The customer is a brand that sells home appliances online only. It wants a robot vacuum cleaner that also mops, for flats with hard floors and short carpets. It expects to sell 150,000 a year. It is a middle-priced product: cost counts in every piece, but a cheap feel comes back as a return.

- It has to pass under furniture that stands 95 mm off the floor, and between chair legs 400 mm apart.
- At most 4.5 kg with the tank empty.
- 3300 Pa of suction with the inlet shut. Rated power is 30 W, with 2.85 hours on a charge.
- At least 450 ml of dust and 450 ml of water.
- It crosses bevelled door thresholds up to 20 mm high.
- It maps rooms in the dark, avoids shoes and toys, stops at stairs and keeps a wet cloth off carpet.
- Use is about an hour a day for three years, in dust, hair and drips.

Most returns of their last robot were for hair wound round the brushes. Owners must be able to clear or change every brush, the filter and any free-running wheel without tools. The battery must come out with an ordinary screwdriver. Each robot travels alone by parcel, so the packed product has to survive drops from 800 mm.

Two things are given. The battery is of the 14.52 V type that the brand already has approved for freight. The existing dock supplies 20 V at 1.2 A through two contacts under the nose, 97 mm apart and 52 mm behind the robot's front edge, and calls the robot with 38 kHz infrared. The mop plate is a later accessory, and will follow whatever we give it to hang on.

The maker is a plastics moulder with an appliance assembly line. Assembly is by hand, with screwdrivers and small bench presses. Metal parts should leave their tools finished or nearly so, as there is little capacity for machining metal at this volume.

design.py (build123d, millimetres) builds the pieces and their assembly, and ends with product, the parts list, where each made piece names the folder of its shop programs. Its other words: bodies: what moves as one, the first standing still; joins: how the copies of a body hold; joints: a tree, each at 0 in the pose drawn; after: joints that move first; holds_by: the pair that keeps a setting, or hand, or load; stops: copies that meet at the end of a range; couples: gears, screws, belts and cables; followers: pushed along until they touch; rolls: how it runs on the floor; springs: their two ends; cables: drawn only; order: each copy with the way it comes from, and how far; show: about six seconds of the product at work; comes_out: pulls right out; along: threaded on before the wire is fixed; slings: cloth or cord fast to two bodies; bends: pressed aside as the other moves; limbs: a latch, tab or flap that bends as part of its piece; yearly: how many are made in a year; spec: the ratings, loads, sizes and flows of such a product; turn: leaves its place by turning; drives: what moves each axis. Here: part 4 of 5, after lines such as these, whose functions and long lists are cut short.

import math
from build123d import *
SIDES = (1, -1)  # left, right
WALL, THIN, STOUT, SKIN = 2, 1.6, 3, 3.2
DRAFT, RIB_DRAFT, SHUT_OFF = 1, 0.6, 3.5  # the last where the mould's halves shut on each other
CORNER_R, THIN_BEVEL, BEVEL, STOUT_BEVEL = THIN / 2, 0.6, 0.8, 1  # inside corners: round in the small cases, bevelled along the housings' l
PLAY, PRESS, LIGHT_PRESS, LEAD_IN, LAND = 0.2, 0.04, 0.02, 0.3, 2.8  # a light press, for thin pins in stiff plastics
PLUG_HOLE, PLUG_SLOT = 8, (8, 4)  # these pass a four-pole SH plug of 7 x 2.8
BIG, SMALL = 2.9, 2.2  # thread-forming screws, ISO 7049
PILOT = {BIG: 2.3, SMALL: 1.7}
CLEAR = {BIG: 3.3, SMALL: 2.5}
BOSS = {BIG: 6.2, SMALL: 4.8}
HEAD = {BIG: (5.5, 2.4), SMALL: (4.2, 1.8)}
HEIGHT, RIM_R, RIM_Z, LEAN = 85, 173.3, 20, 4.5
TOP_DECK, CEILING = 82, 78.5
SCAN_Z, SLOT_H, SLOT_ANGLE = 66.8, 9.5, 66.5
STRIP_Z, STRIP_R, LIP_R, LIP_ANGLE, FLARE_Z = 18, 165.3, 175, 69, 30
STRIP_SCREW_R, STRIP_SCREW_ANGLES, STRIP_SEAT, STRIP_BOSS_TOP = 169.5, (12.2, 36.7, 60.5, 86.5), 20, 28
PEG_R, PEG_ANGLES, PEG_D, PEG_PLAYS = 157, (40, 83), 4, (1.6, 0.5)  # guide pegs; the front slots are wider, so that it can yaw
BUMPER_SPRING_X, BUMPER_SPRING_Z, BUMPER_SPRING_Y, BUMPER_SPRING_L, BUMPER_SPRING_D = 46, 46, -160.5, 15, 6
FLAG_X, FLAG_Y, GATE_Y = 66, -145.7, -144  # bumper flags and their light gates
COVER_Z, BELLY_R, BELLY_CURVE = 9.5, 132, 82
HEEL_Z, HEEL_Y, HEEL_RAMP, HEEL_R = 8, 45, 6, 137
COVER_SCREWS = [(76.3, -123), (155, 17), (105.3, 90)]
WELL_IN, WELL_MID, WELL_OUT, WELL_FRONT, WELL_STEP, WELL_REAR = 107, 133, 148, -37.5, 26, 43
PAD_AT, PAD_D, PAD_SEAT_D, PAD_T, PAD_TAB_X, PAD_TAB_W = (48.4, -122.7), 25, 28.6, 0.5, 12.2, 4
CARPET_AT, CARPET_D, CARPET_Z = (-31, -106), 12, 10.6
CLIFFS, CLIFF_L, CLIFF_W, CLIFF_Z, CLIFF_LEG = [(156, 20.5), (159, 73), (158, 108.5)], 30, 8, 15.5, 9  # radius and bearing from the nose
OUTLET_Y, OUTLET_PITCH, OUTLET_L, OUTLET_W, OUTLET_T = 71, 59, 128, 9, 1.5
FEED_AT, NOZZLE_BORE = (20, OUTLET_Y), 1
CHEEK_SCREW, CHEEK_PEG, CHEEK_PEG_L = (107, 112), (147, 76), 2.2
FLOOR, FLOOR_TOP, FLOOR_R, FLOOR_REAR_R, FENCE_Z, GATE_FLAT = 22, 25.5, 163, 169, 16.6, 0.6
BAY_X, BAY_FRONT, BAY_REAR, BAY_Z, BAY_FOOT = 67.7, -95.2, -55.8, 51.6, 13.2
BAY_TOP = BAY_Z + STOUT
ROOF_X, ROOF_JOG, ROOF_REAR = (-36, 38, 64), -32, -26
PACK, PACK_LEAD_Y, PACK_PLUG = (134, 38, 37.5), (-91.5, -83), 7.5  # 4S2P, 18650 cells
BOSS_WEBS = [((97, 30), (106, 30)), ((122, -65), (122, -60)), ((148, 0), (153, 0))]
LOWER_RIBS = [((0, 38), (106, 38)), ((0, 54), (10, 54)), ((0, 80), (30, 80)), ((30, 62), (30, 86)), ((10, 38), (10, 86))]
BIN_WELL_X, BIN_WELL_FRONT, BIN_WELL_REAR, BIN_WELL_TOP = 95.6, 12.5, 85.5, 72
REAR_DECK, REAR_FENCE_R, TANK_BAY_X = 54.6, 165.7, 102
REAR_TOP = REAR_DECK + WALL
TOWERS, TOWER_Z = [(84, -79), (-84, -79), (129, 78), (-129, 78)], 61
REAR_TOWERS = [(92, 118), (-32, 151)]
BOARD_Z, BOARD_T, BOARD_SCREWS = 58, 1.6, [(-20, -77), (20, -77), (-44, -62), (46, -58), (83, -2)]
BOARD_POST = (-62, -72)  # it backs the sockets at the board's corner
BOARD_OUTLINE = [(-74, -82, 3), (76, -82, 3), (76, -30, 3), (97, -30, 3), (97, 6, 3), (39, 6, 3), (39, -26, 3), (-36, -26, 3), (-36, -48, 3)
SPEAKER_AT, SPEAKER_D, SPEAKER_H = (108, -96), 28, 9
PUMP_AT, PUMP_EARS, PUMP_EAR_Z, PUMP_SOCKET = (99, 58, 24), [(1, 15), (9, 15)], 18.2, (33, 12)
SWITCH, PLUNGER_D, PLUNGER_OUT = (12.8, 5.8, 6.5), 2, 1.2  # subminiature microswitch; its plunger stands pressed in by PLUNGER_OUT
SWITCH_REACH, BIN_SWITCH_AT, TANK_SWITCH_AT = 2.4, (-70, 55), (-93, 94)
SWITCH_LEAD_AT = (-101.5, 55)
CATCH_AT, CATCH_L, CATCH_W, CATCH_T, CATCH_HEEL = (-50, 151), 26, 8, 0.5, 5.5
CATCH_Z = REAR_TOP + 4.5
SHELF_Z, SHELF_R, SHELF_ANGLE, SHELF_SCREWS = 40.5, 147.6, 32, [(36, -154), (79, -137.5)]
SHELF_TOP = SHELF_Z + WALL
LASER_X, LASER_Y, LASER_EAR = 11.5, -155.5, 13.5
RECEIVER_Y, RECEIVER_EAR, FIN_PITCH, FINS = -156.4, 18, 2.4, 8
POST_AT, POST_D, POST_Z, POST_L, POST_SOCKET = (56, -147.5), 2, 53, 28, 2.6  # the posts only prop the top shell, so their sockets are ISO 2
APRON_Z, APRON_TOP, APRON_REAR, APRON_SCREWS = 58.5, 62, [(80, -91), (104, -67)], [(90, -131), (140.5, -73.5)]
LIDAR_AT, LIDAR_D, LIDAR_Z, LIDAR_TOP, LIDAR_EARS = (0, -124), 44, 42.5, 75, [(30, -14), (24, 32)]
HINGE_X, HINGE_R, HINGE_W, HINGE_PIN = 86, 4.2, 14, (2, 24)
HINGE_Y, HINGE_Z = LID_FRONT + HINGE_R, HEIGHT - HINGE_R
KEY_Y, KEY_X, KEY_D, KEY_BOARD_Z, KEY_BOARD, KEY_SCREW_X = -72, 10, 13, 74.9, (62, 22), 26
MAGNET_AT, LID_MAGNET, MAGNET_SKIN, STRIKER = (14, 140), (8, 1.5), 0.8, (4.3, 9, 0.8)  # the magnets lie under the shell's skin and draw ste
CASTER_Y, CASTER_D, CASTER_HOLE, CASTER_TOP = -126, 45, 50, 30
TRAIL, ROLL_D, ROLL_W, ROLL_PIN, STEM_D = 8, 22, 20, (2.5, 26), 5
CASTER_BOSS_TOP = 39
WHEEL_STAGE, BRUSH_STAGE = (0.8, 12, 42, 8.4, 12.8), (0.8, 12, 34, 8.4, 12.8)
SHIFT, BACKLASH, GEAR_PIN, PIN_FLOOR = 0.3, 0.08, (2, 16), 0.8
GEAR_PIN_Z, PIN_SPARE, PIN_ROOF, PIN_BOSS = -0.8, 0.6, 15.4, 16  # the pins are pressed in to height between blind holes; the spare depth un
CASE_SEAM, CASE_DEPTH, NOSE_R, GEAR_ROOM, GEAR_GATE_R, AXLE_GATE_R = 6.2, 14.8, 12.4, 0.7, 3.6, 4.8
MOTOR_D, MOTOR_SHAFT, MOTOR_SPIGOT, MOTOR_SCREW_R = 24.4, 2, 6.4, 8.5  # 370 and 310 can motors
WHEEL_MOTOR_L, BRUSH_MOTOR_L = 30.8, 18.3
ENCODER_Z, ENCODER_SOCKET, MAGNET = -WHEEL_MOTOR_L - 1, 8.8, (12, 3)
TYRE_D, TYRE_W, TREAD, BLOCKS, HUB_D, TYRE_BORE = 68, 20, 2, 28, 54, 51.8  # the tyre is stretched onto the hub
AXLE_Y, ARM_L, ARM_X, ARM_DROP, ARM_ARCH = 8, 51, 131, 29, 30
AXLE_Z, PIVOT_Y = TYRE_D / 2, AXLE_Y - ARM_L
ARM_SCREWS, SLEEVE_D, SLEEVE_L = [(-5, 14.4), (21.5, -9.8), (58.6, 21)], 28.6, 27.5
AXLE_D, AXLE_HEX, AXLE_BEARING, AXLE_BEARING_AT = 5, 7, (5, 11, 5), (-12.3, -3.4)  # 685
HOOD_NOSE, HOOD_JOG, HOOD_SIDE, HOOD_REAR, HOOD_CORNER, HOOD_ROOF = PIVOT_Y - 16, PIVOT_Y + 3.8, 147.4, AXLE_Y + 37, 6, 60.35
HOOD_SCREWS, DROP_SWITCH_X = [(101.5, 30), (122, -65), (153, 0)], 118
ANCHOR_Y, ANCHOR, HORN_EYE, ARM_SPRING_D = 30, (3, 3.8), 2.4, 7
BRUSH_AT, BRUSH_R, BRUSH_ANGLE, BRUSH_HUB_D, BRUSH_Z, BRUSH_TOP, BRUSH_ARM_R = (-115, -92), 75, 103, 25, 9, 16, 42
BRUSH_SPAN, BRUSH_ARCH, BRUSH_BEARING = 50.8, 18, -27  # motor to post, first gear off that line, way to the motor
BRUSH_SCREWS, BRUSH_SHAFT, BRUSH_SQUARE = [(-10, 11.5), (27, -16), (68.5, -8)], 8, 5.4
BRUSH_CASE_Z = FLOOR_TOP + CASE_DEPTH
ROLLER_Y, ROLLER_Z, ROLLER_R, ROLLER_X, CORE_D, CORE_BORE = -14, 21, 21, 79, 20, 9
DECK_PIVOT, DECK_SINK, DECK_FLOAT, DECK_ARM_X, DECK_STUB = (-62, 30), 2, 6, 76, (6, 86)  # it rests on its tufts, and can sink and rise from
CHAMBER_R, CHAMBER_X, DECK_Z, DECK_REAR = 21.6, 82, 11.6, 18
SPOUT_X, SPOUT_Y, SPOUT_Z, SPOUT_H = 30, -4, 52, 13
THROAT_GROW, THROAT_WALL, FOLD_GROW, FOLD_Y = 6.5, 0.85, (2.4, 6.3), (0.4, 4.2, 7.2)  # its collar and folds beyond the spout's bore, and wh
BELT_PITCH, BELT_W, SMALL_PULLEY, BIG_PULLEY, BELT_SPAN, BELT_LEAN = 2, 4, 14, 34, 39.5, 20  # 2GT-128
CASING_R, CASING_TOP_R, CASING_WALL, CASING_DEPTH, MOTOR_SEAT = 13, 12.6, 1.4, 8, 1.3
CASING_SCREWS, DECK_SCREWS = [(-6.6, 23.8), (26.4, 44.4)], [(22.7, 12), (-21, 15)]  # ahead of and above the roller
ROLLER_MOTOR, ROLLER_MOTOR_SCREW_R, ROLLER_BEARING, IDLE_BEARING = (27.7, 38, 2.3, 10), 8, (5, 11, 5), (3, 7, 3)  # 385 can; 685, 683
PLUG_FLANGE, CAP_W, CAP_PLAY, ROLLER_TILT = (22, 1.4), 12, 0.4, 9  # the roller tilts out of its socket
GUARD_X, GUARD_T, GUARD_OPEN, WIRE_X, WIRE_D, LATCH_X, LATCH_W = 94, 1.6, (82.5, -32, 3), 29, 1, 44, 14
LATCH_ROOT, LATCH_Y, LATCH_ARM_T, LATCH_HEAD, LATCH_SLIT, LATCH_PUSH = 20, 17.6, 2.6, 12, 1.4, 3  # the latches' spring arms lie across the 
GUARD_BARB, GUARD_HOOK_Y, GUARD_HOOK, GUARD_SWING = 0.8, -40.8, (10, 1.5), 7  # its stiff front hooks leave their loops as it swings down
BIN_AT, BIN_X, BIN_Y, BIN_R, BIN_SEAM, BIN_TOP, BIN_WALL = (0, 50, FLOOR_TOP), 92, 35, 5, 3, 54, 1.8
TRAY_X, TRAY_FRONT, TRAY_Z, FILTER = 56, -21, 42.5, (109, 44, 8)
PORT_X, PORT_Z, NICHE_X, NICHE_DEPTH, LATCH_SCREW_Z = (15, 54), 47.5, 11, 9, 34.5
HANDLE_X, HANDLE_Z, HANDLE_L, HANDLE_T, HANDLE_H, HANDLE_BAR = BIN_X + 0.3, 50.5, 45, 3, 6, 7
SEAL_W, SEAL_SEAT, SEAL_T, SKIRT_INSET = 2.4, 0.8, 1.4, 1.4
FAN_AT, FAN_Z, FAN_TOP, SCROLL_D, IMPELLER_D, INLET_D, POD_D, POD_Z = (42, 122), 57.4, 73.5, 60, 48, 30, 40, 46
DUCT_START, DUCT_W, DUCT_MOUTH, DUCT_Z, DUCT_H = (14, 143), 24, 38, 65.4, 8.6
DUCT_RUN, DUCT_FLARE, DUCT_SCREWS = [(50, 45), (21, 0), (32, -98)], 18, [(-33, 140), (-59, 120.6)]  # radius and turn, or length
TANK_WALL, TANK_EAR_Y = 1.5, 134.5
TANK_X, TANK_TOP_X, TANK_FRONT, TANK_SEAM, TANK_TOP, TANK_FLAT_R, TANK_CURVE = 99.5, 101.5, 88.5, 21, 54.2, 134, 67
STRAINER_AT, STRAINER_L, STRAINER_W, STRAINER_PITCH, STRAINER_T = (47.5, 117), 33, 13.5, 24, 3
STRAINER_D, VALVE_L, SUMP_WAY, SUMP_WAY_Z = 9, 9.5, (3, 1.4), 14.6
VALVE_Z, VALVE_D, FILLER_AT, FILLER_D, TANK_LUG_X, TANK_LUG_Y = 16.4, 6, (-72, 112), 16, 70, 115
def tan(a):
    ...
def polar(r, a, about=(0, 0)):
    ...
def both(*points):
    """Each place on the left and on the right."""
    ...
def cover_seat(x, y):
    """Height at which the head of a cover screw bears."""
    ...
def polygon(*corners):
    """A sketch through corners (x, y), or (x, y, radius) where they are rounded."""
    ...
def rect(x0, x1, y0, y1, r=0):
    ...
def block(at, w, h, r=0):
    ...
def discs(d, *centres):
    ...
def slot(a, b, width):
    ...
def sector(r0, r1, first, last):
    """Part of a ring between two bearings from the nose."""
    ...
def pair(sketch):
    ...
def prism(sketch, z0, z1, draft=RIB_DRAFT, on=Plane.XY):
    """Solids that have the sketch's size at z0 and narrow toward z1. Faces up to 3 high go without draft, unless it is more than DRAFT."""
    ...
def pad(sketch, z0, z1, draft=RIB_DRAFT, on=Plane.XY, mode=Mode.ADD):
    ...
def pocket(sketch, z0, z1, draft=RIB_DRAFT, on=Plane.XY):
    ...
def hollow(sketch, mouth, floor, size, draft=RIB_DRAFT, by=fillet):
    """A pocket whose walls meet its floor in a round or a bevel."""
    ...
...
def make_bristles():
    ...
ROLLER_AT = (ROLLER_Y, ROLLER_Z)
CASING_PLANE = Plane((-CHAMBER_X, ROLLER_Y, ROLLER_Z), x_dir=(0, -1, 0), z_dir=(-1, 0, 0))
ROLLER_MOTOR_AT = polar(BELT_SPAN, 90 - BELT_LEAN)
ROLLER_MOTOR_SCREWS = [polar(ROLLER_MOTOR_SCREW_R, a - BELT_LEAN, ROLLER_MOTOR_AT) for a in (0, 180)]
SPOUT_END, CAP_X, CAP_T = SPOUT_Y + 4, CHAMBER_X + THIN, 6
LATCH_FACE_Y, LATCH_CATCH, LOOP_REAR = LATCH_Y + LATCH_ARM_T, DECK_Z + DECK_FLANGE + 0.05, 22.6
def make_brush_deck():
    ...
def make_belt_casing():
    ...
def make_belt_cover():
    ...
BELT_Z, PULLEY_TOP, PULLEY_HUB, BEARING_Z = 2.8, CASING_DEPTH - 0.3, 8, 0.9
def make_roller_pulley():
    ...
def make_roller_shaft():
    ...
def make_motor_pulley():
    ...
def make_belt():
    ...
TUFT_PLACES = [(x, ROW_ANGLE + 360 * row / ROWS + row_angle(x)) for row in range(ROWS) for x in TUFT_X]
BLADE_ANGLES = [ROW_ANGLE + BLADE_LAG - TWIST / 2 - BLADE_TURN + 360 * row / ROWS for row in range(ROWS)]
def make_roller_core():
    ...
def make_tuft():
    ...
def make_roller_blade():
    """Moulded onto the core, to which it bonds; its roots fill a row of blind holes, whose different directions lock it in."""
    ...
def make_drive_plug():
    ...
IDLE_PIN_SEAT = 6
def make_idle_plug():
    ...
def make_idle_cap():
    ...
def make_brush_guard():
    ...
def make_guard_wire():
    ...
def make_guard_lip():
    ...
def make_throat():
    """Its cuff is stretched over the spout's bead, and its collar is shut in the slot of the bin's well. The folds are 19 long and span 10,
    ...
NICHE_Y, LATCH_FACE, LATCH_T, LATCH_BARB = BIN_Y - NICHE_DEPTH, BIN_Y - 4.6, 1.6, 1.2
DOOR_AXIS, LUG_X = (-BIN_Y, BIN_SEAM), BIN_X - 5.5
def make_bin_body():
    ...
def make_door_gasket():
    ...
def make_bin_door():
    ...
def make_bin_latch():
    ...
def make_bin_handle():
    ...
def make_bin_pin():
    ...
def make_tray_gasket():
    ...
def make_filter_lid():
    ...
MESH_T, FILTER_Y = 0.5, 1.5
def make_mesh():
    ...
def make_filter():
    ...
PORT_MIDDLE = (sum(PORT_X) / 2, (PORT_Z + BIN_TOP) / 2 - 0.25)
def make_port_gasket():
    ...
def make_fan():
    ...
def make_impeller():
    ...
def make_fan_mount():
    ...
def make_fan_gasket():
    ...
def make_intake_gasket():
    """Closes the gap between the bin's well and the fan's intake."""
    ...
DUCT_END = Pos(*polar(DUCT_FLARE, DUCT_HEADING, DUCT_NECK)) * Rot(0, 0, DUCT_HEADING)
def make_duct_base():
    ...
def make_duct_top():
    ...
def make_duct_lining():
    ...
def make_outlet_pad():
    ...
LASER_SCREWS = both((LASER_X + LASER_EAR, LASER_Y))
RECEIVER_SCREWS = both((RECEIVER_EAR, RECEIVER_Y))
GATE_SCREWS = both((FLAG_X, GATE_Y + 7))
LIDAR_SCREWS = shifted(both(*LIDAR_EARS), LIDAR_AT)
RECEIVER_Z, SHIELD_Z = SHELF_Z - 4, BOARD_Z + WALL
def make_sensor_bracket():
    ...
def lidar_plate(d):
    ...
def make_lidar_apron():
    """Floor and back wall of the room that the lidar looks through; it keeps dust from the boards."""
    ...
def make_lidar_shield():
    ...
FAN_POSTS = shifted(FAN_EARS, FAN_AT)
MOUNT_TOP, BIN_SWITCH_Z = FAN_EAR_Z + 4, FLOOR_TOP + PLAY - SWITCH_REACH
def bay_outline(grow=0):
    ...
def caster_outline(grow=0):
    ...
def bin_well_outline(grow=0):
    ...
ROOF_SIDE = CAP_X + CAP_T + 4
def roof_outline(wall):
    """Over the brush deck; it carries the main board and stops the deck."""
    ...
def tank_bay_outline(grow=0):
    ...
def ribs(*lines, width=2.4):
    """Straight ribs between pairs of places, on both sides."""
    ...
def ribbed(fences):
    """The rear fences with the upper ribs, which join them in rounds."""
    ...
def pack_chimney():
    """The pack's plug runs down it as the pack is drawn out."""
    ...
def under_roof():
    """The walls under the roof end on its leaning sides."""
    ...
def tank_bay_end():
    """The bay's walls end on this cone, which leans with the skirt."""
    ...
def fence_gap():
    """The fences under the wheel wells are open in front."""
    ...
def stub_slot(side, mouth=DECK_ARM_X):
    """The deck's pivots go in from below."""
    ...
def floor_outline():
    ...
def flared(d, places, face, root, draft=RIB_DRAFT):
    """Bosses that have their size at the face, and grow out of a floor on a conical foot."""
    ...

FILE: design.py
def make_chassis():
    caster, (py, pz), stub_r = (0, CASTER_Y), DECK_PIVOT, DECK_STUB[0] / 2 + 0.1
    fence = lambda r, *spans: Sketch([f for span in spans for f in sector(r - STOUT, r, *span).faces()])
    deck_side, deck_rear, deck_front, bay_wall = ROOF_SIDE, BIN_WELL_FRONT - WALL - 0.1, GUARD_HOOK_Y - 4.5, BAY_REAR + STOUT + 0.2
    lean = (BAY_Z - FLOOR_TOP) * tan(RIB_DRAFT)
    wedge = lambda foot, way: polygon((foot, FLOOR_TOP), (foot - way, FLOOR_TOP), (foot - way, BAY_Z + 1), (foot + way * WALL, BAY_Z + 1), (foot + way * WALL, BAY_Z),
                                      (foot + way * (lean + STOUT_BEVEL), BAY_Z), (foot + way * lean, BAY_Z - STOUT_BEVEL))
    openings = (rect(-CHAMBER_X - 13, deck_side, deck_front, deck_rear, 2) + rect(ROOF_X[0] - 2, DECK_ARM_X, bay_wall, deck_front) + pair(rect(DECK_ARM_X - 1, DECK_ARM_X + 3.2, py - 6, deck_front))
                + pair(rect(WELL_IN - 16, WELL_IN - WALL - 0.1, PIVOT_Y - 13, PIVOT_Y + 13)) + rect(PUMP_AT[0] - 0.5, PUMP_AT[0] + 39, PUMP_AT[1] - 10.4, PUMP_AT[1] + 10.4, 1)
                + at_cliffs(pair(block((CLIFF_LEG - 0.45, 0), 2, 3.2)) + block((0, 0), *PLUG_SLOT, 1)) + discs(6, SWITCH_LEAD_AT))
    with BuildPart() as p:
        # Floor, its fences and ribs; battery bay, caster tower, wheel wells, tank bay with the fan's deck, and the bin's well
        pad(discs(2 * LIP_R), FLOOR, FLOOR_TOP)
        add(prism(fence(FLOOR_R - 0.1, (9, SHELF_ANGLE + 1), (-SHELF_ANGLE - 1, -9)), FLOOR_TOP, SHELF_Z)
            + prism(fence(FLOOR_R - 0.1, (SHELF_ANGLE + 0.5, 67), (79, 94), (-41, -SHELF_ANGLE - 0.5), (-67, -60), (-94, -79)), FLOOR_TOP, APRON_Z)
            + prism(ribbed(fence(REAR_FENCE_R, (95.5, 138), (-138, -95.5))), FLOOR_TOP, REAR_DECK)
            + prism(ribs(*BOSS_WEBS), FLOOR_TOP, AXLE_Z) + prism(ribs(*LOWER_RIBS), FLOOR, FENCE_Z - 2))
        add(prism(bay_outline(STOUT + 0.2), FLOOR_TOP, BAY_TOP) + prism(bay_outline(2.4), FLOOR, BAY_FOOT)
            + prism(caster_outline(2.2), FLOOR_TOP, CASTER_TOP + 3.9) + prism(caster_outline(2), FLOOR, FENCE_Z) + prism(discs(STEM_D + 4.4, caster), CASTER_TOP + 3, CASTER_BOSS_TOP)
            + prism(pair(well_outline(WALL)), FLOOR_TOP, AXLE_Z))
        add([prism(tank_bay_outline(2.6), FLOOR_TOP, REAR_TOP)[0] & tank_bay_end()] + prism(bin_well_outline(WALL + 0.1), FLOOR_TOP, BIN_WELL_TOP))
        blend(p, STOUT_BEVEL, FLOOR, FLOOR_TOP, where=lambda at: FLOOR - 0.01 < at.Z < FLOOR_TOP + 0.01, by=chamfer)
        blend(p, STOUT_BEVEL, REAR_TOP, where=lambda at: abs(at.Z - REAR_TOP) < 0.01, by=chamfer)
        pocket(openings, FLOOR_TOP, FLOOR - STOUT_BEVEL - 0.3, -RIB_DRAFT)  # for the deck, motors, pump and leads
        pocket(openings, FLOOR_TOP, FLOOR_TOP + STOUT_BEVEL + 0.3)
        add([s.cut(*fence_gap()) for s in prism(pair(well_outline(WALL)), FLOOR, FENCE_Z)]
            + prism(rect(PORT_X[0] - 6, PORT_X[1] + 6, BIN_WELL_REAR, BIN_WELL_REAR + 2.8), REAR_TOP, CEILING - PLAY, 0.3))
        # Roof and pivots of the brush deck
        walls = (prism(rect(deck_side, deck_side + STOUT + 0.3, ROOF_JOG - 3, deck_rear + 1), FLOOR_TOP, BAY_Z) + prism(wedge(deck_side, -1), 3 - ROOF_JOG, -deck_rear - 1, 0, ALONG)
                 + prism(wedge(bay_wall, 1), ROOF_X[0] - 3, ROOF_X[2] + 3, 0, ACROSS) + prism(wedge(deck_rear, -1), ROOF_X[1] - 3, deck_side + 1, 0, ACROSS))
        add(prism(roof_outline(STOUT), BAY_Z, BAY_TOP) + [s & under_roof() for s in walls]
            + prism(pair(rect(DECK_ARM_X + 3.2, DECK_STUB[1] + WALL, py - stub_r - WALL, py + stub_r + WALL)), FLOOR_TOP, pz + stub_r + WALL))
        hollow(bay_outline(), BAY_FOOT, BAY_Z, STOUT_BEVEL, by=chamfer)
        hollow(caster_outline(), FENCE_Z, CASTER_TOP + 1.5, CORNER_R)
        hollow(tank_bay_outline(), FLOOR, REAR_DECK, BEVEL, by=chamfer)
        hollow(bin_well_outline((HEIGHT - FLOOR_TOP) * tan(RIB_DRAFT)), HEIGHT, FLOOR_TOP, THIN_BEVEL, by=chamfer)
        pocket(pair(well_outline()), FENCE_Z, AXLE_Z, -RIB_DRAFT)
        bore(STEM_D + 0.12, CASTER_TOP + 1.5, CASTER_BOSS_TOP, [caster])
        w, z = SPOUT_X - 1 + THROAT_GROW, SPOUT_Z - SPOUT_H / 2 - THROAT_GROW
        throat = polygon((-w, z, 3 + THROAT_GROW), (w, z, 3 + THROAT_GROW), (w + 0.35, BIN_WELL_TOP + 1), (-w - 0.35, BIN_WELL_TOP + 1))
        add(prism(throat, 3 - BIN_WELL_FRONT, -1 - BIN_WELL_FRONT, 0, ALONG) + prism(rect(*PORT_X, BIN_WELL_REAR - 1, BIN_WELL_REAR + 4), HEIGHT, BIN_AT[2] + PORT_Z)
            + prism(rect(-CHAMBER_X - 1, CAP_X + 1.5, 0, deck_rear + 0.8), FLOOR_TOP + 2, FLOOR, -RIB_DRAFT) + pack_chimney(), mode=Mode.SUBTRACT)
        for side in SIDES:
            pivot_seats(side)
            add(stub_slot(side), mode=Mode.SUBTRACT)
        # Seats of the fan, the tank's catch, charging pads, sensors, speaker and switches
        flared(POD_D - 0.3, [FAN_AT], POD_Z, REAR_DECK, DRAFT)
        hollow(discs(POD_D - 2 * WALL, FAN_AT), REAR_TOP, POD_Z + WALL, BEVEL, DRAFT, chamfer)
        add(prism(discs(BOSS[SMALL], *FAN_POSTS), REAR_TOP, MOUNT_TOP)
            + prism(pair(block((CATCH_W / 2 + 0.8, 0), 1.4, 6)).moved(Pos(*CATCH_AT)), REAR_TOP, CATCH_Z + 1)
            + prism(block((CATCH_AT[0], CATCH_AT[1] + CATCH_HEEL - 0.3), CATCH_W - 2, THIN), REAR_TOP, CATCH_Z)
            + prism(Sketch([f for y in (32, 70) for f in pair(rect(BIN_X + PLAY, BIN_WELL_X + 1, y - 1, y + 1)).faces()]), FLOOR_TOP, 58)
            + prism(discs(PAD_SEAT_D, *both(PAD_AT)), COVER_Z + PAD_T, FLOOR, -RIB_DRAFT) + prism(discs(CARPET_D + 5, CARPET_AT), FLOOR, BAY_FOOT)
            + prism(discs(SPEAKER_D + 3, SPEAKER_AT) - discs(SPEAKER_D + PLAY, SPEAKER_AT), FLOOR_TOP, FLOOR_TOP + 3) + prism(discs(STOUT, BOARD_POST), BAY_TOP, BOARD_Z))
        tabs = Sketch([f for x, y in both(PAD_AT) for s in (1, -1) for f in block((x + s * (PAD_TAB_X - 0.55), y), 1.4, PAD_TAB_W + 0.1).faces()])
        add(prism(discs(PAD_SEAT_D - 2.8, *both(PAD_AT)), FLOOR_TOP, COVER_Z + PAD_T + WALL)
            + prism(rect(CATCH_AT[0] - CATCH_W / 2 - 1, CATCH_AT[0] + CATCH_W / 2 + 1, CATCH_AT[1] - CATCH_L - 4, CATCH_AT[1] - 9), REAR_DECK, REAR_TOP)
            + prism(tabs, COVER_Z + PAD_T, COVER_Z + PAD_T + WALL) + prism(discs(CARPET_D + WALL + 0.1, CARPET_AT), BAY_FOOT, FLOOR)
            + prism(block(BIN_SWITCH_AT, SWITCH[0] + 4, SWITCH[1] + PLAY), FLOOR, BIN_SWITCH_Z), mode=Mode.SUBTRACT)
        switch_seat(TANK_SWITCH_AT, REAR_TOP, 1)
        switch_seat(BIN_SWITCH_AT, BIN_SWITCH_Z, -1, FLOOR_TOP - BIN_SWITCH_Z)
        pad(block((STRAINER_AT[0], COUPLING_Y), *KEEPER), FLOOR, VALVE_Z + COUPLING_R + PLAY)
        # Small openings in the floor, and the sockets of the cheeks' pegs
        pocket(pair(rect(LATCH_X - LATCH_HEAD / 2 - 3.5, LATCH_X + LATCH_HEAD / 2 + 3.5, LATCH_Y, LOOP_REAR + 2.5)) + discs(PLUG_HOLE, CARPET_AT) + discs(6, *BRUSH_PINS)
               + discs(3, SPEAKER_AT, *(polar(7, 60 * k, SPEAKER_AT) for k in range(6))) + discs(BRUSH_SHAFT + 4.3, BRUSH_AT), FLOOR_TOP, FLOOR, -RIB_DRAFT)
        pocket(discs(3.1, *both(CHEEK_PEG)), FLOOR, FLOOR + CHEEK_PEG_L + PLAY)
        # Screw bosses: size, places, root, face, depth of the hole
        under = [(BIG, both(place), FLOOR, face, 9) for place, face in [*((s, cover_seat(*s) + THIN) for s in COVER_SCREWS), (CHEEK_SCREW, CHEEK_SEAT + THIN)]]
        tall = [(SMALL, both(*SHELF_SCREWS), FLOOR_TOP, SHELF_Z, 7), (SMALL, both(*APRON_SCREWS), FLOOR_TOP, APRON_Z, 7)]
        free = [(SMALL, LIDAR_SCREWS[:2], FLOOR_TOP, BOARD_Z, 7)]  # no fence backs these
        bosses = under + tall + [(BIG, both(*HOOD_SCREWS), FLOOR_TOP, AXLE_Z, 9), (SMALL, BRUSH_MOUNTS, FLOOR_TOP, BRUSH_CASE_Z - FLANGE_Z, 7), (SMALL, LIDAR_SCREWS[2:] + BOARD_SCREWS, BAY_TOP, BOARD_Z, 5.5),
                                 (SMALL, DUCT_SCREWS, REAR_TOP, DUCT_Z - THIN, 7), (SMALL, [CATCH_AT], REAR_TOP, CATCH_Z, CATCH_Z - REAR_DECK)]
        towers = ((TOWERS, FLOOR_TOP, FLOOR), (REAR_TOWERS, REAR_TOP, REAR_DECK))
        add([s for size, places, root, face, _ in bosses for s in prism(discs(BOSS[size], *places), face, root, -1.5 if face - root > 20 else -RIB_DRAFT)]
            + [s for _, places, _, face, _ in under if face + 10 > FLOOR_TOP for s in prism(discs(BOSS[BIG], *places), FLOOR_TOP, face + 10.4)])
        for places, root, _ in towers:
            flared(10.2, places, TOWER_Z, root)
        for size, places, root, face, _ in free:
            flared(BOSS[size], places, face, root, 1.5)
        add([s for size, places, root, face, depth in bosses + free for s in holes(PILOT[size], face, face + math.copysign(depth, root - face), places)]
            + holes(PILOT[SMALL], MOUNT_TOP, REAR_DECK + 1, FAN_POSTS)
            + [s for _, places, _, face, _ in tall + free for s in prism(discs(2.6, *places), face - 8.5, FLOOR, -1.8)]
            + [s for places, _, foot in towers for s in prism(discs(6.6, *places), TOWER_Z - WALL, foot, -RIB_DRAFT) + prism(discs(CLEAR[BIG], *places), TOWER_Z, TOWER_Z - WALL)], mode=Mode.SUBTRACT)
        turn((0, FLOOR), (PEG_D / 2, FLOOR), (PEG_D / 2 - 0.03, STRIP_Z + 0.5), (PEG_D / 2 - 0.5, STRIP_Z), (0, STRIP_Z), at=PEGS)
        pocket(discs(2 * LIP_R + 2) - floor_outline(), FLOOR, FLOOR_TOP + STOUT_BEVEL + 0.3, -RIB_DRAFT)  # the floor's edge
    return p.part


def make_main_board():
    with BuildPart() as p:
        pad(polygon(*BOARD_OUTLINE), 0, BOARD_T)
        pocket(discs(2.7, *BOARD_SCREWS), 0, BOARD_T)
    return p.part


CATCH_PATH, CATCH_BEND = [(CATCH_HEEL + 0.5, 0), (-5, 0), (-CATCH_L, TANK_TOP - 1.5 - CATCH_Z), (-CATCH_L - 2.5, TANK_TOP + 1 - CATCH_Z)], 2


def make_tank_catch():
    with BuildPart() as p:
        with BuildSketch(Plane.YZ):
            with BuildLine():
                FilletPolyline(*((y, z + CATCH_T / 2) for y, z in CATCH_PATH), radius=CATCH_BEND + CATCH_T / 2)
                offset(amount=CATCH_T / 2, kind=Kind.INTERSECTION)
            make_face()
        extrude(amount=CATCH_W / 2, both=True)
        pocket(discs(CLEAR[SMALL]), -1, 1)
    return p.part


def make_battery_pad():
    with BuildPart() as p:
        pad(block((0, 0), 110, 30, 3), 0, 2)
    return p.part


def make_sensor_sleeve():
    r = CARPET_D / 2
    with BuildPart() as p:
        turn((r - 0.15, 0), (r + 1.15, 0), (r + 1.06, FLOOR - BAY_FOOT), (PLUG_HOLE / 2, FLOOR - BAY_FOOT), (PLUG_HOLE / 2, FLOOR - BAY_FOOT - 1), (r - 0.15, FLOOR - BAY_FOOT - 1))
    return p.part


# ---------------------------------------------------------------- Bought parts

def cross_recess(d, top):
    for arm in (block((0, 0), 0.6 * d, 0.16 * d), block((0, 0), 0.16 * d, 0.6 * d)):
        pocket(arm, top, top - 0.2 * d, 0)


def tapping_screw(d, length):
    head, high = HEAD[d]
    with BuildPart() as p:
        turn((0, -length), (0.1 * d, -length), (d / 2, 0.8 * d - length), (d / 2, 0), (head / 2, 0), (head / 2, 0.55 * high), (0.33 * head, high), (0, high))
        cross_recess(head, high)
    return p.part


def machine_screw(d, length):
    with BuildPart() as p:
        turn((0, -length), (d / 2, -length), (d / 2, 0), (d, 0), (d, 0.45 * d), (0.65 * d, 0.8 * d), (0, 0.8 * d))
        cross_recess(2 * d, 0.8 * d)
    return p.part


def pin_profile(d, length):
    return [(0, 0), (0.4 * d, 0), (d / 2, 0.1 * d), (d / 2, length - 0.1 * d), (0.4 * d, length), (0, length)]


def pin(d, length):
    with BuildPart() as p:
        turn(*pin_profile(d, length))
    return p.part


def ring(inner, outer, high):
    with BuildPart() as p:
        pad(discs(outer) - discs(inner), 0, high, 0)
    return p.part


def bearing_rings(d, outer, width):
    waist = round(d + 0.32 * (outer - d), 1)
    with BuildPart() as p:
        turn((outer / 2 - 0.9, 0), (outer / 2, 0), (outer / 2, width), (outer / 2 - 0.9, width), (outer / 2 - 0.9, width - 0.3), (waist / 2 + 0.03, width - 0.3), (waist / 2 + 0.03, 0.3), (outer / 2 - 0.9, 0.3))
    return ring(d, waist, width), p.part


def make_stem_clip():
    with BuildPart() as p:
        pad(discs(9) - discs(STEM_GROOVE[0]) - polygon((0, 0), (6, -3.6), (6, 3.6)), 0, 0.7)
    return p.part


def can_motor(d, length, shaft, spigot, screws, screw):
    """Can and magnets. Face at z = 0, with its spigot and two tapped holes; two solder tabs at the rear."""
    with BuildPart() as p:
        turn((0, -length), (d / 2 - 0.5, -length), (d / 2, 0.5 - length), (d / 2, -0.8), (d / 2 - 0.8, 0), (spigot / 2, 0), (spigot / 2, 1.5), (0, 1.5))
        pad(block((0, d / 2 - 2.5), 2, 0.5) + block((0, 2.5 - d / 2), 2, 0.5), -length, -length - 2.6)
        pocket(discs(shaft + 0.06), 2, -length - 1, 0)
        pocket(discs(screw, *both((screws, 0))), 0, -3.4, 0)
        pocket(discs(d - 6), -4, 2 - length, 0)
    return p.part


def rotor(d, length, shaft, back, front):
    """Shaft and three-pole armature of a can motor."""
    with BuildPart() as p:
        pad(discs(shaft), -length - back, front, 0)
        pad(discs(d - 6.8) - discs(3, *(polar(d / 2 - 4, 120 * k) for k in range(3))), -4.5, 2.5 - length, 0)
    return p.part


def make_encoder_board():
    with BuildPart() as p:
        pad(discs(MOTOR_D - 1) - discs(4) - block((0, MOTOR_D / 2 - 2.5), 2.1, 0.6) - block((0, 2.5 - MOTOR_D / 2), 2.1, 0.6), 0, -1.2)
        pad(block((-MAGNET[0] / 2 - 1.6, 0), 1.6, 4) + block((ENCODER_SOCKET, 0), 3.6, 10), -1.2, -5, 0)  # Hall sensor and socket
    return p.part


def make_pack():
    w, d, h = PACK
    with BuildPart() as p:
        pad(block((0, h / 2), d, h, 9.2), -w / 2, w / 2, 0, ACROSS)
        chamfer(p.faces().filter_by(Axis.X).edges(), 1)
    return p.part


def make_lidar_base():
    with BuildPart() as p:
        turn((0, LIDAR_Z), (13, LIDAR_Z), (13, LIDAR_Z + 6), (LIDAR_D / 2, LIDAR_Z + 6), (LIDAR_D / 2, BOARD_Z), (0, BOARD_Z))
        pad(lidar_plate(LIDAR_D + 9), BOARD_Z, SHIELD_Z)
        pocket(discs(8.1), SHIELD_Z, LIDAR_Z + 2, 0)
    return p.part


def make_lidar_head():
    r = LIDAR_D / 2 - 1
    with BuildPart() as p:
        turn((0, LIDAR_Z + 2.1), (4, LIDAR_Z + 2.1), (4, SHIELD_Z + 0.5), (r, SHIELD_Z + 0.5), (r, LIDAR_TOP, 2), (0, LIDAR_TOP))
        pocket(discs(9, (4, SCAN_Z)) + discs(5, (-6, SCAN_Z)), r + 1, r - 4, 0, ALONG)
    return p.part


def laser(side):
    with BuildPart() as p:
        pad(block((0, 0), 19, 10, 1), 0, 10.5, 0)
        pad(slot((0, 0), (side * LASER_EAR, 0), 5.6) - discs(CLEAR[SMALL], (side * LASER_EAR, 0)), 0, 1.5)
        pad(discs(6.5, (-4.5, 5.5), (4.5, 5.5)), 5, 6.5, 0, ALONG)
    return p.part


def make_dock_receiver():
    with BuildPart() as p:
        pad(block((0, 0), 28, 6, 1), -5.5, 3.9, 0)
        pad(slot(*both((RECEIVER_EAR, 0)), 5.6) - discs(CLEAR[SMALL], *both((RECEIVER_EAR, 0))), 0, -1.5)
    return p.part


def make_light_gate():
    with BuildPart() as p:
        pad(block((0, 0), 12, 6), 0, 10.5, 0)
        pocket(block((0, 0), 4, 7), 11, 2.6, 0)
        pad(slot((0, 0), (0, 7), 5.6) - discs(CLEAR[SMALL], (0, 7)), 0, 1.5)
    return p.part


def make_cliff_sensor():
    l, w, z = CLIFF_L / 2 - 0.4, CLIFF_W / 2 - 0.4, FLOOR_TOP + 0.05
    x = CLIFF_LEG
    with BuildPart() as p:
        pad(polygon((-l, w), (-l, -w, 2.3), (l, -w, 2.3), (l, w)), CLIFF_Z, FLOOR, 0)
        pocket(pair(block((5.5, 0), 8, 5, 1)), CLIFF_Z, CLIFF_Z + 0.5)
        pocket(pair(block((x, 0), 3, 4.4)), FLOOR, CLIFF_Z + 1.6, 0)
        pad(pair(polygon((x - 0.5, CLIFF_Z + 1), (x + 0.5, CLIFF_Z + 1), (x + 0.5, z), (x + 0.95, z), (x + 0.95, z + 0.4), (x + 0.1, z + 2), (x - 0.5, z + 2))), -1.5, 1.5, 0, ALONG)
    return p.part


def make_carpet_sensor():
    with BuildPart() as p:
        turn((0, 0), (CARPET_D / 2 - 0.4, 0), (CARPET_D / 2, 0.4), (CARPET_D / 2, FLOOR - 1 - CARPET_Z), (0, FLOOR - 1 - CARPET_Z))
    return p.part


def make_microswitch():
    with BuildPart() as p:
        pad(block((0, 0), *SWITCH[:2]), 0, SWITCH[2], 0)
        pocket(discs(PLUNGER_D + 0.1), 0, 4.5, 0)
        pad(Sketch([f for k in (-1, 0, 1) for f in block((5.08 * k, 0), 0.9, 0.5).faces()]), SWITCH[2], SWITCH[2] + 2.5)
    return p.part


def make_plunger():
    r = PLUNGER_D / 2
    with BuildPart() as p:
        turn((0, -SWITCH_REACH), (r, -SWITCH_REACH, 0.9 * r), (r, 3.8), (0, 3.8))
    return p.part


def make_magnet():
    d, h = LID_MAGNET
    with BuildPart() as p:
        pad(discs(d), 0, h)
        chamfer(p.edges().filter_by(GeomType.CIRCLE), 0.15)
    return p.part


def make_speaker():
    r = SPEAKER_D / 2
    with BuildPart() as p:
        turn((0, 2), (4, 2.6), (r - 2.5, 0.8), (r - 2, 0), (r, 0), (r, 3.2), (8, 5.5), (8, SPEAKER_H), (0, SPEAKER_H))
    return p.part


PUMP_PORTS = both((4.5, -6.5))


def make_pump():
    with BuildPart() as p:
        pad(block((0, 0), 20, 20, 3), 0, 13, 0, ACROSS)
        pad(discs(15.6), 13, 38, 0, ACROSS)
        pad(discs(3, *PUMP_PORTS) - discs(1.6, *PUMP_PORTS), 0, -6, 0, ACROSS)
        pad(rect(-2, 12.5, 8, 18, 2) - discs(CLEAR[SMALL], *PUMP_EARS), PUMP_EAR_Z - PUMP_AT[2], PUMP_EAR_Z - PUMP_AT[2] + THIN)
        pad(block((PUMP_SOCKET[0], 0), 4.5, 6), 7, PUMP_SOCKET[1], 0)
    return p.part


def make_tank_valve():
    r = VALVE_D / 2
    with BuildPart() as p:
        turn((1.7, 0), (r + 0.25, 0), (r + 0.25, 4.5), (r - 0.8, 6), (1.3, 6), (1.3, 0.6))
    return p.part


def make_coupling():
    with BuildPart() as p:
        turn((0.8, -7), (1.2, -7), (1.7, -5), (1.4, -5), (1.4, -3), (1.9, -3), (1.9, -0.8), (COUPLING_R, -0.8), (COUPLING_R, 0.8), (1.9, 0.8), (1.9, 3), (1.52, 3.4), (1.5, 10.2), (1.1, 11), (0.8, 11))
    return p.part


ELBOW_Z = 18


def make_elbow():
    z = HEEL_Z + OUTLET_T + WALL
    with BuildPart() as p:
        turn((0, z), (1.47, z), (1.47, z + THIN), (2.2, z + THIN), (2.2, ELBOW_Z + 2), (0, ELBOW_Z + 2))
        pad(discs(3, (0, ELBOW_Z)), 0, 8, 0, ACROSS)
        pocket(discs(1.6), z, ELBOW_Z + 0.9, 0)
        pocket(discs(1.5, (0, ELBOW_Z)), 0, 8, 0, ACROSS)
    return p.part


def make_strainer():
    r, h = STRAINER_D / 2 - 0.05, TANK_SEAM - TANK_WALL - HEEL_Z - STRAINER_T - GASKET_T
    with BuildPart() as p:
        turn((0, h), (r - 0.08, h), (r, 0), (r - 0.7, 0), (r - 0.7, h - 0.6), (0, h - 0.6))
    return p.part


# ---------------------------------------------------------------- Places

DOWN = Rot(180, 0, 0)  # a screw that goes in from below
WHEEL_MESH, BRUSH_MESH = meshing(WHEEL_TRAIN, WHEEL_STAGE), meshing(BRUSH_TRAIN, BRUSH_STAGE)
BIN, CASTER, CASING, ROLLER = Pos(*BIN_AT), Pos(0, CASTER_Y, 0), CASING_PLANE.location, Pos(0, ROLLER_Y, ROLLER_Z)


def at(places, z, turned=Rot(0, 0, 0)):
    return [Pos(*place[:2], z) * turned for place in places]


def on_arm(side, place=(0, 0), z=0, angle=0):
    frame = Plane((side * ARM_X, PIVOT_Y, AXLE_Z), x_dir=(0, 1, 0), z_dir=(side, 0, 0)).location
    return frame * Pos(place[0], side * place[1], z) * Rot(0, 0, side * angle)


def on_arms(places=((0, 0),), z=0, angle=0):
    return [on_arm(side, place, z, angle) for side in SIDES for place in places]


def on_brush_case(place=(0, 0), z=0, angle=0):
    return BRUSH_PLANE.location * Pos(place[0], -place[1], z) * Rot(0, 0, -angle)


def on_shafts(k):
    """Shaft k of the left wheel, the right wheel and the side brush."""
    return [*on_arms([WHEEL_TRAIN[k]], 0, WHEEL_MESH[k]), on_brush_case(BRUSH_TRAIN[k], 0, BRUSH_MESH[k])]


def along_x(side, x, y, z):
    """Turns a piece's z outward, to the left or the right."""
    return Pos(side * x, y, z) * Rot(0, side * 90, 0)


def along_y(way, x, y, z):
    return Pos(x, y, z) * Rot(-way * 90, 0, 0)


BRUSH = Pos(*BRUSH_AT, 0) * Rot(0, 0, BRUSH_ANGLE)
BRUSH_POST = on_brush_case(BRUSH_TRAIN[3])
KEY_BOARD_AT = Pos(0, KEY_Y, KEY_BOARD_Z)
SWITCHES = [*at(both((DROP_SWITCH_X, PIVOT_Y)), HOOD_ROOF + WALL), *at([TANK_SWITCH_AT], REAR_TOP), *at([BIN_SWITCH_AT], BIN_SWITCH_Z, DOWN)]

if __name__ == "__main__":
    big = tapping_screw(BIG, 9.5)
    small, small_long, through = (tapping_screw(SMALL, length) for length in (6.5, 8, 16))
    motor_screw, roller_motor_screw = machine_screw(2, 4), machine_screw(2.5, 4)
    inner_685, outer_685 = bearing_rings(*AXLE_BEARING)
    inner_683, outer_683 = bearing_rings(*IDLE_BEARING)
    gear_pin, hinge_pin, post, pivot_pin, bin_pin = pin(*GEAR_PIN), make_hinge_pin(), pin(POST_D, POST_L), make_pivot_pin(), make_bin_pin()
    wheel_motor = can_motor(MOTOR_D, WHEEL_MOTOR_L, MOTOR_SHAFT, MOTOR_SPIGOT, MOTOR_SCREW_R, 2)
    wheel_rotor, encoder, magnet = rotor(MOTOR_D, WHEEL_MOTOR_L, MOTOR_SHAFT, 6, 5.2), make_encoder_board(), ring(MOTOR_SHAFT - PRESS / 2, *MAGNET)
    pinion, first_gear, second_gear, axle_gear = make_motor_pinion(), make_first_gear(), make_second_gear(), make_axle_gear()
    axle, hub, tyre, arm_spring, bumper_spring = make_axle(), make_wheel_hub(), make_tyre(), make_arm_spring(), make_bumper_spring()
    bristles, tuft, blade, wire, nozzle, contact = make_bristles(), make_tuft(), make_roller_blade(), make_guard_wire(), make_nozzle(), make_charging_pad()
    hinge_block, cliff, switch, gate, mount, washer = make_hinge_block(), make_cliff_sensor(), make_microswitch(), make_light_gate(), make_fan_mount(), ring(2.7, 6, 0.5)
    plunger, lid_magnet, striker = make_plunger(), make_magnet(), ring(*STRIKER)
    assembly = Compound(children=[
        Location() * make_chassis(),  # Chassis-1
        Location() * make_bottom_cover(),  # Bottom cover-1
        Location() * make_left_cheek(),  # Left cheek-1
        Location() * make_right_cheek(),  # Right cheek-1
        Location() * make_top_shell(),  # Top shell-1
        Location() * make_lid(),  # Lid-1
        Location() * make_front_plate(),  # Front plate-1
        *[place * hinge_block for place in at(HINGES, 0)],  # Hinge block
        *[along_x(side, HINGE_X - HINGE_PIN[1] / 2, HINGE_Y, HINGE_Z) * hinge_pin for side in SIDES],  # Hinge pin
        *[place * lid_magnet for place in at(both(MAGNET_AT), TOP_DECK - MAGNET_SKIN - 0.05 - LID_MAGNET[1])],  # Magnet
        *[place * striker for place in at(both(MAGNET_AT), TOP_DECK + 0.02)],  # Striker
        Pos(0, KEY_Y, 0) * make_keypad(),  # Keypad-1
        KEY_BOARD_AT * make_key_board(),  # Key board-1
        Pos(0, 0, BOARD_Z) * make_main_board(),  # Main board-1
        Pos(0, (BAY_FRONT + BAY_REAR) / 2, COVER_Z + SKIN) * make_pack(),  # Battery-1
        Pos(0, (BAY_FRONT + BAY_REAR) / 2, BAY_Z - 2) * make_battery_pad(),  # Battery pad-1
        *[place * contact for place in at(both(PAD_AT), COVER_Z)],  # Charging pad
        *[place * cliff for place in CLIFF_PLACES],  # Cliff sensor
        Pos(*CARPET_AT, CARPET_Z) * make_carpet_sensor(),  # Carpet sensor-1
        Pos(*CARPET_AT, BAY_FOOT) * make_sensor_sleeve(),  # Sensor sleeve-1
        Pos(*SPEAKER_AT, FLOOR_TOP) * make_speaker(),  # Speaker-1
        *[place * switch for place in SWITCHES],  # Switch
        *[place * plunger for place in SWITCHES],  # Plunger

        Location() * make_bumper(),  # Bumper-1
        Location() * make_bumper_strip(),  # Bumper strip-1

        Location() * make_nose_window(),  # Nose window-1
        *[along_y(1, side * BUMPER_SPRING_X, BUMPER_SPRING_Y, BUMPER_SPRING_Z) * bumper_spring for side in SIDES],  # Bumper spring
        Location() * make_sensor_bracket(),  # Sensor bracket-1
        Pos(LASER_X, LASER_Y, SHELF_TOP) * laser(1),  # Left laser-1
        Pos(-LASER_X, LASER_Y, SHELF_TOP) * laser(-1),  # Right laser-1
        Pos(0, RECEIVER_Y, RECEIVER_Z) * make_dock_receiver(),  # Dock receiver-1
        *[place * gate for place in at(both((FLAG_X, GATE_Y)), SHELF_TOP)],  # Light gate
        *[place * post for place in at(both(POST_AT), POST_Z)],  # Post
        Pos(*LIDAR_AT, 0) * make_lidar_base(),  # Lidar-1
        Pos(*LIDAR_AT, 0) * make_lidar_head(),  # Lidar head-1
        Pos(*LIDAR_AT, 0) * make_lidar_shield(),  # Lidar shield-1
        Location() * make_lidar_apron(),  # Lidar apron-1

        CASTER * make_caster_fork(),  # Caster fork-1
        CASTER * along_x(1, 0, TRAIL, ROLL_Z) * make_caster_roller(),  # Caster roller-1
        CASTER * along_x(1, -ROLL_PIN[1] / 2, TRAIL, ROLL_Z) * make_caster_pin(),  # Caster pin-1
        CASTER * Pos(0, 0, CASTER_TOP) * make_caster_stem(),  # Caster stem-1
        CASTER * Pos(0, 0, CASTER_TOP + STEM_GROOVE[1]) * make_stem_clip(),  # Stem clip-1

        on_arm(1) * make_left_arm(),  # Left arm-1
        on_arm(-1) * make_right_arm(),  # Right arm-1
        on_arm(1) * make_left_arm_cover(),  # Left arm cover-1
        on_arm(-1) * make_right_arm_cover(),  # Right arm cover-1
        Location() * make_left_hood(),  # Left hood-1
        Location() * make_right_hood(),  # Right hood-1
        *[place * pivot_pin for place in on_arms(z=CASE_SEAM)],  # Pivot pin
        *[along_y(-1, side * HORN_X, ANCHOR_Y, SPRING_Z) * arm_spring for side in SIDES],  # Arm spring
        *[place * wheel_motor for place in on_arms(angle=ARM_ARCH + 90)],  # Wheel motor
        *[place * wheel_rotor for place in on_arms()],  # Wheel rotor
        *[place * encoder for place in on_arms(z=ENCODER_Z, angle=ARM_ARCH + 90)],  # Encoder
        *[place * magnet for place in on_arms(z=ENCODER_Z - 1.8 - MAGNET[1])],  # Encoder magnet
        *[place * pinion for place in on_shafts(0)],  # Motor pinion
        *[place * first_gear for place in on_shafts(1)],  # First gear
        *[place * second_gear for place in on_shafts(2)],  # Second gear
        *[place * Pos(0, 0, GEAR_PIN_Z) * gear_pin for pins in zip(on_shafts(1), on_shafts(2)) for place in pins],  # Gear pin
        *[place * axle_gear for place in on_arms(WHEEL_TRAIN[3:])],  # Axle gear
        *[place * axle for place in on_arms(WHEEL_TRAIN[3:])],  # Axle
        *[place * hub for place in on_arms(WHEEL_TRAIN[3:])],  # Wheel hub
        *[place * tyre for place in on_arms(WHEEL_TRAIN[3:], WHEEL_Z + TYRE_W / 2, 360 / BLOCKS / 4)],  # Tyre
        *[place * inner_685 for place in [*(on_arm(side, WHEEL_TRAIN[3], z) for side in SIDES for z in AXLE_BEARING_AT), CASING * Pos(0, 0, BEARING_Z)]],  # Inner ring
        *[place * outer_685 for place in [*(on_arm(side, WHEEL_TRAIN[3], z) for side in SIDES for z in AXLE_BEARING_AT), CASING * Pos(0, 0, BEARING_Z)]],  # Outer ring

        BRUSH_PLANE.location * make_brush_case(),  # Brush case-1
        BRUSH_PLANE.location * make_brush_case_cover(),  # Brush case cover-1
        on_brush_case(angle=BRUSH_ARCH + 90) * can_motor(MOTOR_D, BRUSH_MOTOR_L, MOTOR_SHAFT, MOTOR_SPIGOT, MOTOR_SCREW_R, 2),  # Brush motor-1
        on_brush_case() * rotor(MOTOR_D, BRUSH_MOTOR_L, MOTOR_SHAFT, -0.5, 5.2),  # Brush rotor-1
        BRUSH_POST * make_brush_gear(),  # Brush gear-1
        BRUSH * make_side_brush(),  # Side brush-1
        *[BRUSH * Rot(0, 0, 120 * k) * bristles for k in range(3)],  # Bristles

        Location() * make_brush_deck(),  # Brush deck-1
        CASING * make_belt_casing(),  # Belt casing-1
        CASING * make_belt_cover(),  # Belt cover-1
        CASING * Pos(*ROLLER_MOTOR_AT) * Rot(0, 0, -BELT_LEAN) * can_motor(*ROLLER_MOTOR, ROLLER_MOTOR_SCREW_R, 2.5),  # Roller motor-1
        CASING * Pos(*ROLLER_MOTOR_AT) * rotor(*ROLLER_MOTOR[:3], 1, PULLEY_TOP),  # Roller rotor-1
        CASING * Pos(*ROLLER_MOTOR_AT) * make_motor_pulley(),  # Motor pulley-1
        CASING * make_roller_pulley(),  # Roller pulley-1
        CASING * Pos(0, 0, BEARING_Z) * DOWN * make_roller_shaft(),  # Roller shaft-1
        CASING * make_belt(),  # Belt-1
        ROLLER * make_roller_core(),  # Roller core-1
        *[ROLLER * Pos(x, 0, 0) * Rot(a - 90, 0, 0) * tuft for x, a in TUFT_PLACES],  # Tuft
        *[ROLLER * Rot(a, 0, 0) * blade for a in BLADE_ANGLES],  # Roller blade
        along_x(-1, ROLLER_X, *ROLLER_AT) * make_drive_plug(),  # Drive plug-1
        along_x(1, ROLLER_X, *ROLLER_AT) * make_idle_plug(),  # Idle plug-1
        along_x(1, ROLLER_X - IDLE_PIN_SEAT, *ROLLER_AT) * pin(IDLE_BEARING[0], 14),  # Idle pin-1
        along_x(1, CAP_X + CAP_PLAY, *ROLLER_AT) * inner_683,  # Idle inner ring-1
        along_x(1, CAP_X + CAP_PLAY, *ROLLER_AT) * outer_683,  # Idle outer ring-1
        along_x(1, CAP_X + CAP_PLAY, *ROLLER_AT) * Rot(0, 0, 90) * make_idle_cap(),  # Idle cap-1
        Location() * make_brush_guard(),  # Brush guard-1
        *[Pos(side * WIRE_X, 0, 0) * wire for side in SIDES],  # Guard wire
        Location() * make_guard_lip(),  # Guard lip-1
        Location() * make_throat(),  # Throat-1

        BIN * make_bin_body(),  # Bin-1
        BIN * make_bin_door(),  # Bin door-1
        BIN * Pos(0, 0, BIN_SEAM - 0.1 - SEAL_SEAT) * make_door_gasket(),  # Door gasket-1
        BIN * make_bin_latch(),  # Bin latch-1
        BIN * Pos(0, 0, HANDLE_Z) * make_bin_handle(),  # Bin handle-1
        *[BIN * place * bin_pin for side in SIDES for place in (along_x(side, LUG_X + 0.1, *DOOR_AXIS), along_x(side, HANDLE_X + HANDLE_T, 0, HANDLE_Z) * DOWN)],  # Bin pin
        BIN * Pos(0, FILTER_Y, TRAY_Z) * make_mesh(),  # Mesh-1
        BIN * Pos(0, FILTER_Y, TRAY_Z + MESH_T) * make_filter(),  # Filter-1
        BIN * make_filter_lid(),  # Filter lid-1
        BIN * Pos(0, 0, BIN_TOP - 2) * make_tray_gasket(),  # Tray gasket-1
        BIN * along_y(1, PORT_MIDDLE[0], BIN_Y - (PORT_MIDDLE[1] - BIN_SEAM) * tan(RIB_DRAFT), PORT_MIDDLE[1]) * Rot(RIB_DRAFT, 0, 0) * make_port_gasket(),  # Port gasket-1

        Pos(*FAN_AT, 0) * make_fan(),  # Fan-1
        Pos(*FAN_AT, 0) * make_impeller(),  # Impeller-1
        *[place * mount for place in at(FAN_POSTS, REAR_TOP)],  # Fan mount
        *[place * washer for place in at(FAN_POSTS, MOUNT_TOP)],  # Fan washer
        Pos(0, 0, FAN_TOP) * make_fan_gasket(),  # Fan gasket-1
        Pos(0, TANK_FRONT + 0.6, BIN_AT[2] + PORT_Z) * ALONG.location * make_intake_gasket(),  # Intake gasket-1
        Location() * make_duct_base(),  # Duct base-1
        Location() * make_duct_top(),  # Duct top-1
        Pos(0, 0, DUCT_Z + DUCT_H) * make_duct_lining(),  # Duct lining-1
        DUCT_END * Pos(0, 0, DUCT_Z) * ACROSS.location * make_outlet_pad(),  # Outlet pad-1

        Location() * make_tank_base(),  # Tank base-1
        Location() * make_tank_top(),  # Tank top-1
        Pos(*FILLER_AT, TANK_TOP - TANK_WALL) * make_filler_plug(),  # Filler plug-1
        Pos(*STRAINER_AT, HEEL_Z + STRAINER_T + GASKET_T) * make_strainer(),  # Strainer-1
        Pos(*STRAINER_AT, HEEL_Z + STRAINER_T) * make_strainer_gasket(),  # Strainer gasket-1
        Pos(*STRAINER_AT, HEEL_Z) * make_strainer_cap(),  # Strainer cap-1
        along_y(1, STRAINER_AT[0], TANK_FRONT, VALVE_Z) * make_tank_valve(),  # Tank valve-1
        Pos(*CATCH_AT, CATCH_Z) * make_tank_catch(),  # Tank catch-1
        along_y(1, STRAINER_AT[0], COUPLING_Y, VALVE_Z) * make_coupling(),  # Coupling-1
        Pos(*PUMP_AT) * make_pump(),  # Pump-1
        Pos(*FEED_AT, 0) * Rot(0, 0, -90) * make_elbow(),  # Elbow-1
        Location() * make_outlet_strip(),  # Outlet strip-1
        *[place * nozzle for place in at(OUTLETS, HEEL_Z)],  # Nozzle

        *[Pos(*place, cover_seat(*place)) * DOWN * big for place in both(*COVER_SCREWS)],  # Cover screw
        *[place * big for place in at(both(CHEEK_SCREW), CHEEK_SEAT, DOWN)],  # Cheek screw
        *[place * big for place in at(TOWERS + REAR_TOWERS, TOWER_Z - WALL, DOWN)],  # Shell screw
        *[place * big for place in at(both(*HOOD_SCREWS), AXLE_Z + WALL)],  # Hood screw
        *[place * small for place in at(FAN_POSTS, MOUNT_TOP + 0.5)],  # Fan screw
        *[place * small for place in at(STRIP_SCREWS, STRIP_SEAT, DOWN)],  # Strip screw
        *[place * small for place in at(HINGE_MOUNTS, TROUGH_Z + WALL)],  # Hinge screw
        *[place * small for place in at(both((KEY_SCREW_X, KEY_Y)), KEY_BOARD_Z, DOWN)],  # Key screw
        *[place * small for place in at(BOARD_SCREWS, BOARD_Z + BOARD_T)],  # Board screw
        *[place * small for place in at(both(*SHELF_SCREWS), SHELF_TOP)],  # Bracket screw
        *[place * small for place in [*at(LASER_SCREWS + GATE_SCREWS, SHELF_TOP + 1.5), *at(RECEIVER_SCREWS, RECEIVER_Z - 1.5, DOWN)]],  # Sensor screw
        *[place * small_long for place in at(LIDAR_SCREWS, SHIELD_Z + 1.5)],  # Lidar screw
        *[place * small_long for place in at(both(*APRON_SCREWS), APRON_TOP)],  # Apron screw
        *[place * small for place in on_arms(ARM_SCREWS, FLANGE_Z)],  # Arm screw
        *[place * motor_screw for place in [*on_arms(motor_screws(ARM_ARCH), THIN), *(on_brush_case(s, THIN) for s in motor_screws(BRUSH_ARCH))]],  # Motor screw
        *[place * small_long for place in at(BRUSH_MOUNTS, BRUSH_CASE_Z - CASE_SEAM + THIN)],  # Brush case screw
        *[CASING * Pos(*place, MOTOR_SEAT) * roller_motor_screw for place in ROLLER_MOTOR_SCREWS],  # Roller motor screw
        *[CASING * place * small for place in [*at(CASING_SCREWS, CASING_DEPTH + THIN), *at(DECK_SCREWS[1:], THIN)]],  # Casing screw
        CASING * Pos(*DECK_SCREWS[0], CASING_DEPTH + THIN) * through,  # Through screw-1
        *[place * small for place in at(DUCT_SCREWS, DUCT_Z)],  # Duct screw
        *[place * small for place in at(PUMP_SCREWS, PUMP_EAR_Z + THIN)],  # Pump screw
        *[place * small for place in at(STRAINER_SCREWS, HEEL_Z + HEAD[SMALL][1], DOWN)],  # Strainer screw
        Pos(*CATCH_AT, CATCH_Z + CATCH_T) * small,  # Catch screw-1
        BIN * along_y(1, 0, LATCH_FACE + LATCH_T, LATCH_SCREW_Z) * small,  # Latch screw-1
    ])


# ---------------------------------------------------------------- Harness

SERIES = {"SH": (4.3, 0.7, 4.1), "PH": (6, 1, 5.45), "XH": (7, 1.7, 5.8)}  # JST sockets: height, and their leads' core diameter and bend radius
FRONT_ROW, LEFT_ROW, WING_ROW, RIGHT_ROW, REAR_ROW = -77.5, 72, 92.5, -70, -52
SOCKETS = {  # series, poles, place and turn on the main board; sockets that are alike have the same supply on the same pins
    "battery": ("XH", 7, (64.2, -67), 0), "lidar": ("SH", 5, (0, FRONT_ROW), 0), "keys": ("SH", 6, (0, -31), 0), "roller": ("XH", 2, (-14, -31), 0),
    **{f"{name} {what}": (series, poles, (side * x, FRONT_ROW), 0) for name, side in (("left", 1), ("right", -1))
       for what, series, poles, x in (("pad", "PH", 3, 10.5), ("laser", "SH", 5, 37), ("nose cliff", "SH", 4, 45.5), ("gate", "SH", 4, 54))},
    "receiver": ("SH", 4, (28.5, FRONT_ROW), 0), "carpet": ("SH", 4, (-28.5, FRONT_ROW), 0), "speaker": ("SH", 3, (62, FRONT_ROW), 0), "brush": ("PH", 2, (-62.5, FRONT_ROW), 0),
    "left wheel": ("PH", 6, (LEFT_ROW, -52), 90), "left drop": ("SH", 2, (LEFT_ROW, -40.5), 90), "left side cliff": ("SH", 4, (LEFT_ROW, -33), 90),
    "left rear cliff": ("SH", 4, (83, -26), 0), "pump": ("PH", 2, (WING_ROW, -22.5), 90), "fan": ("PH", 4, (WING_ROW, -12), 90),
    "right wheel": ("PH", 6, (RIGHT_ROW, -57), 90), "right drop": ("SH", 2, (RIGHT_ROW, -68), 90), "right side cliff": ("SH", 4, (RIGHT_ROW, -75.5), 90),
    "right rear cliff": ("SH", 4, (-62, REAR_ROW), 0), "bin": ("SH", 2, (-54.5, REAR_ROW), 0), "tank": ("SH", 2, (-48, REAR_ROW), 0)}
XH_PITCH, PACK_CORE_Y, PACK_CORE_PITCH, PACK_CORE_TOP = 2.5, -87.7, 1.8, 72.4  # JST XH; the pack's cores run side by side
SCANNER_SUPPLY = -1.5  # pins 1 and 2 of an SH 5 socket, from its middle
LANE_Z, RISER_Y, KEY_SOCKET_Y = 56.5, -102.5, 7  # the lane between the battery bay and the apron
HOSE = (3.4, 11.5, ["white rubber"])
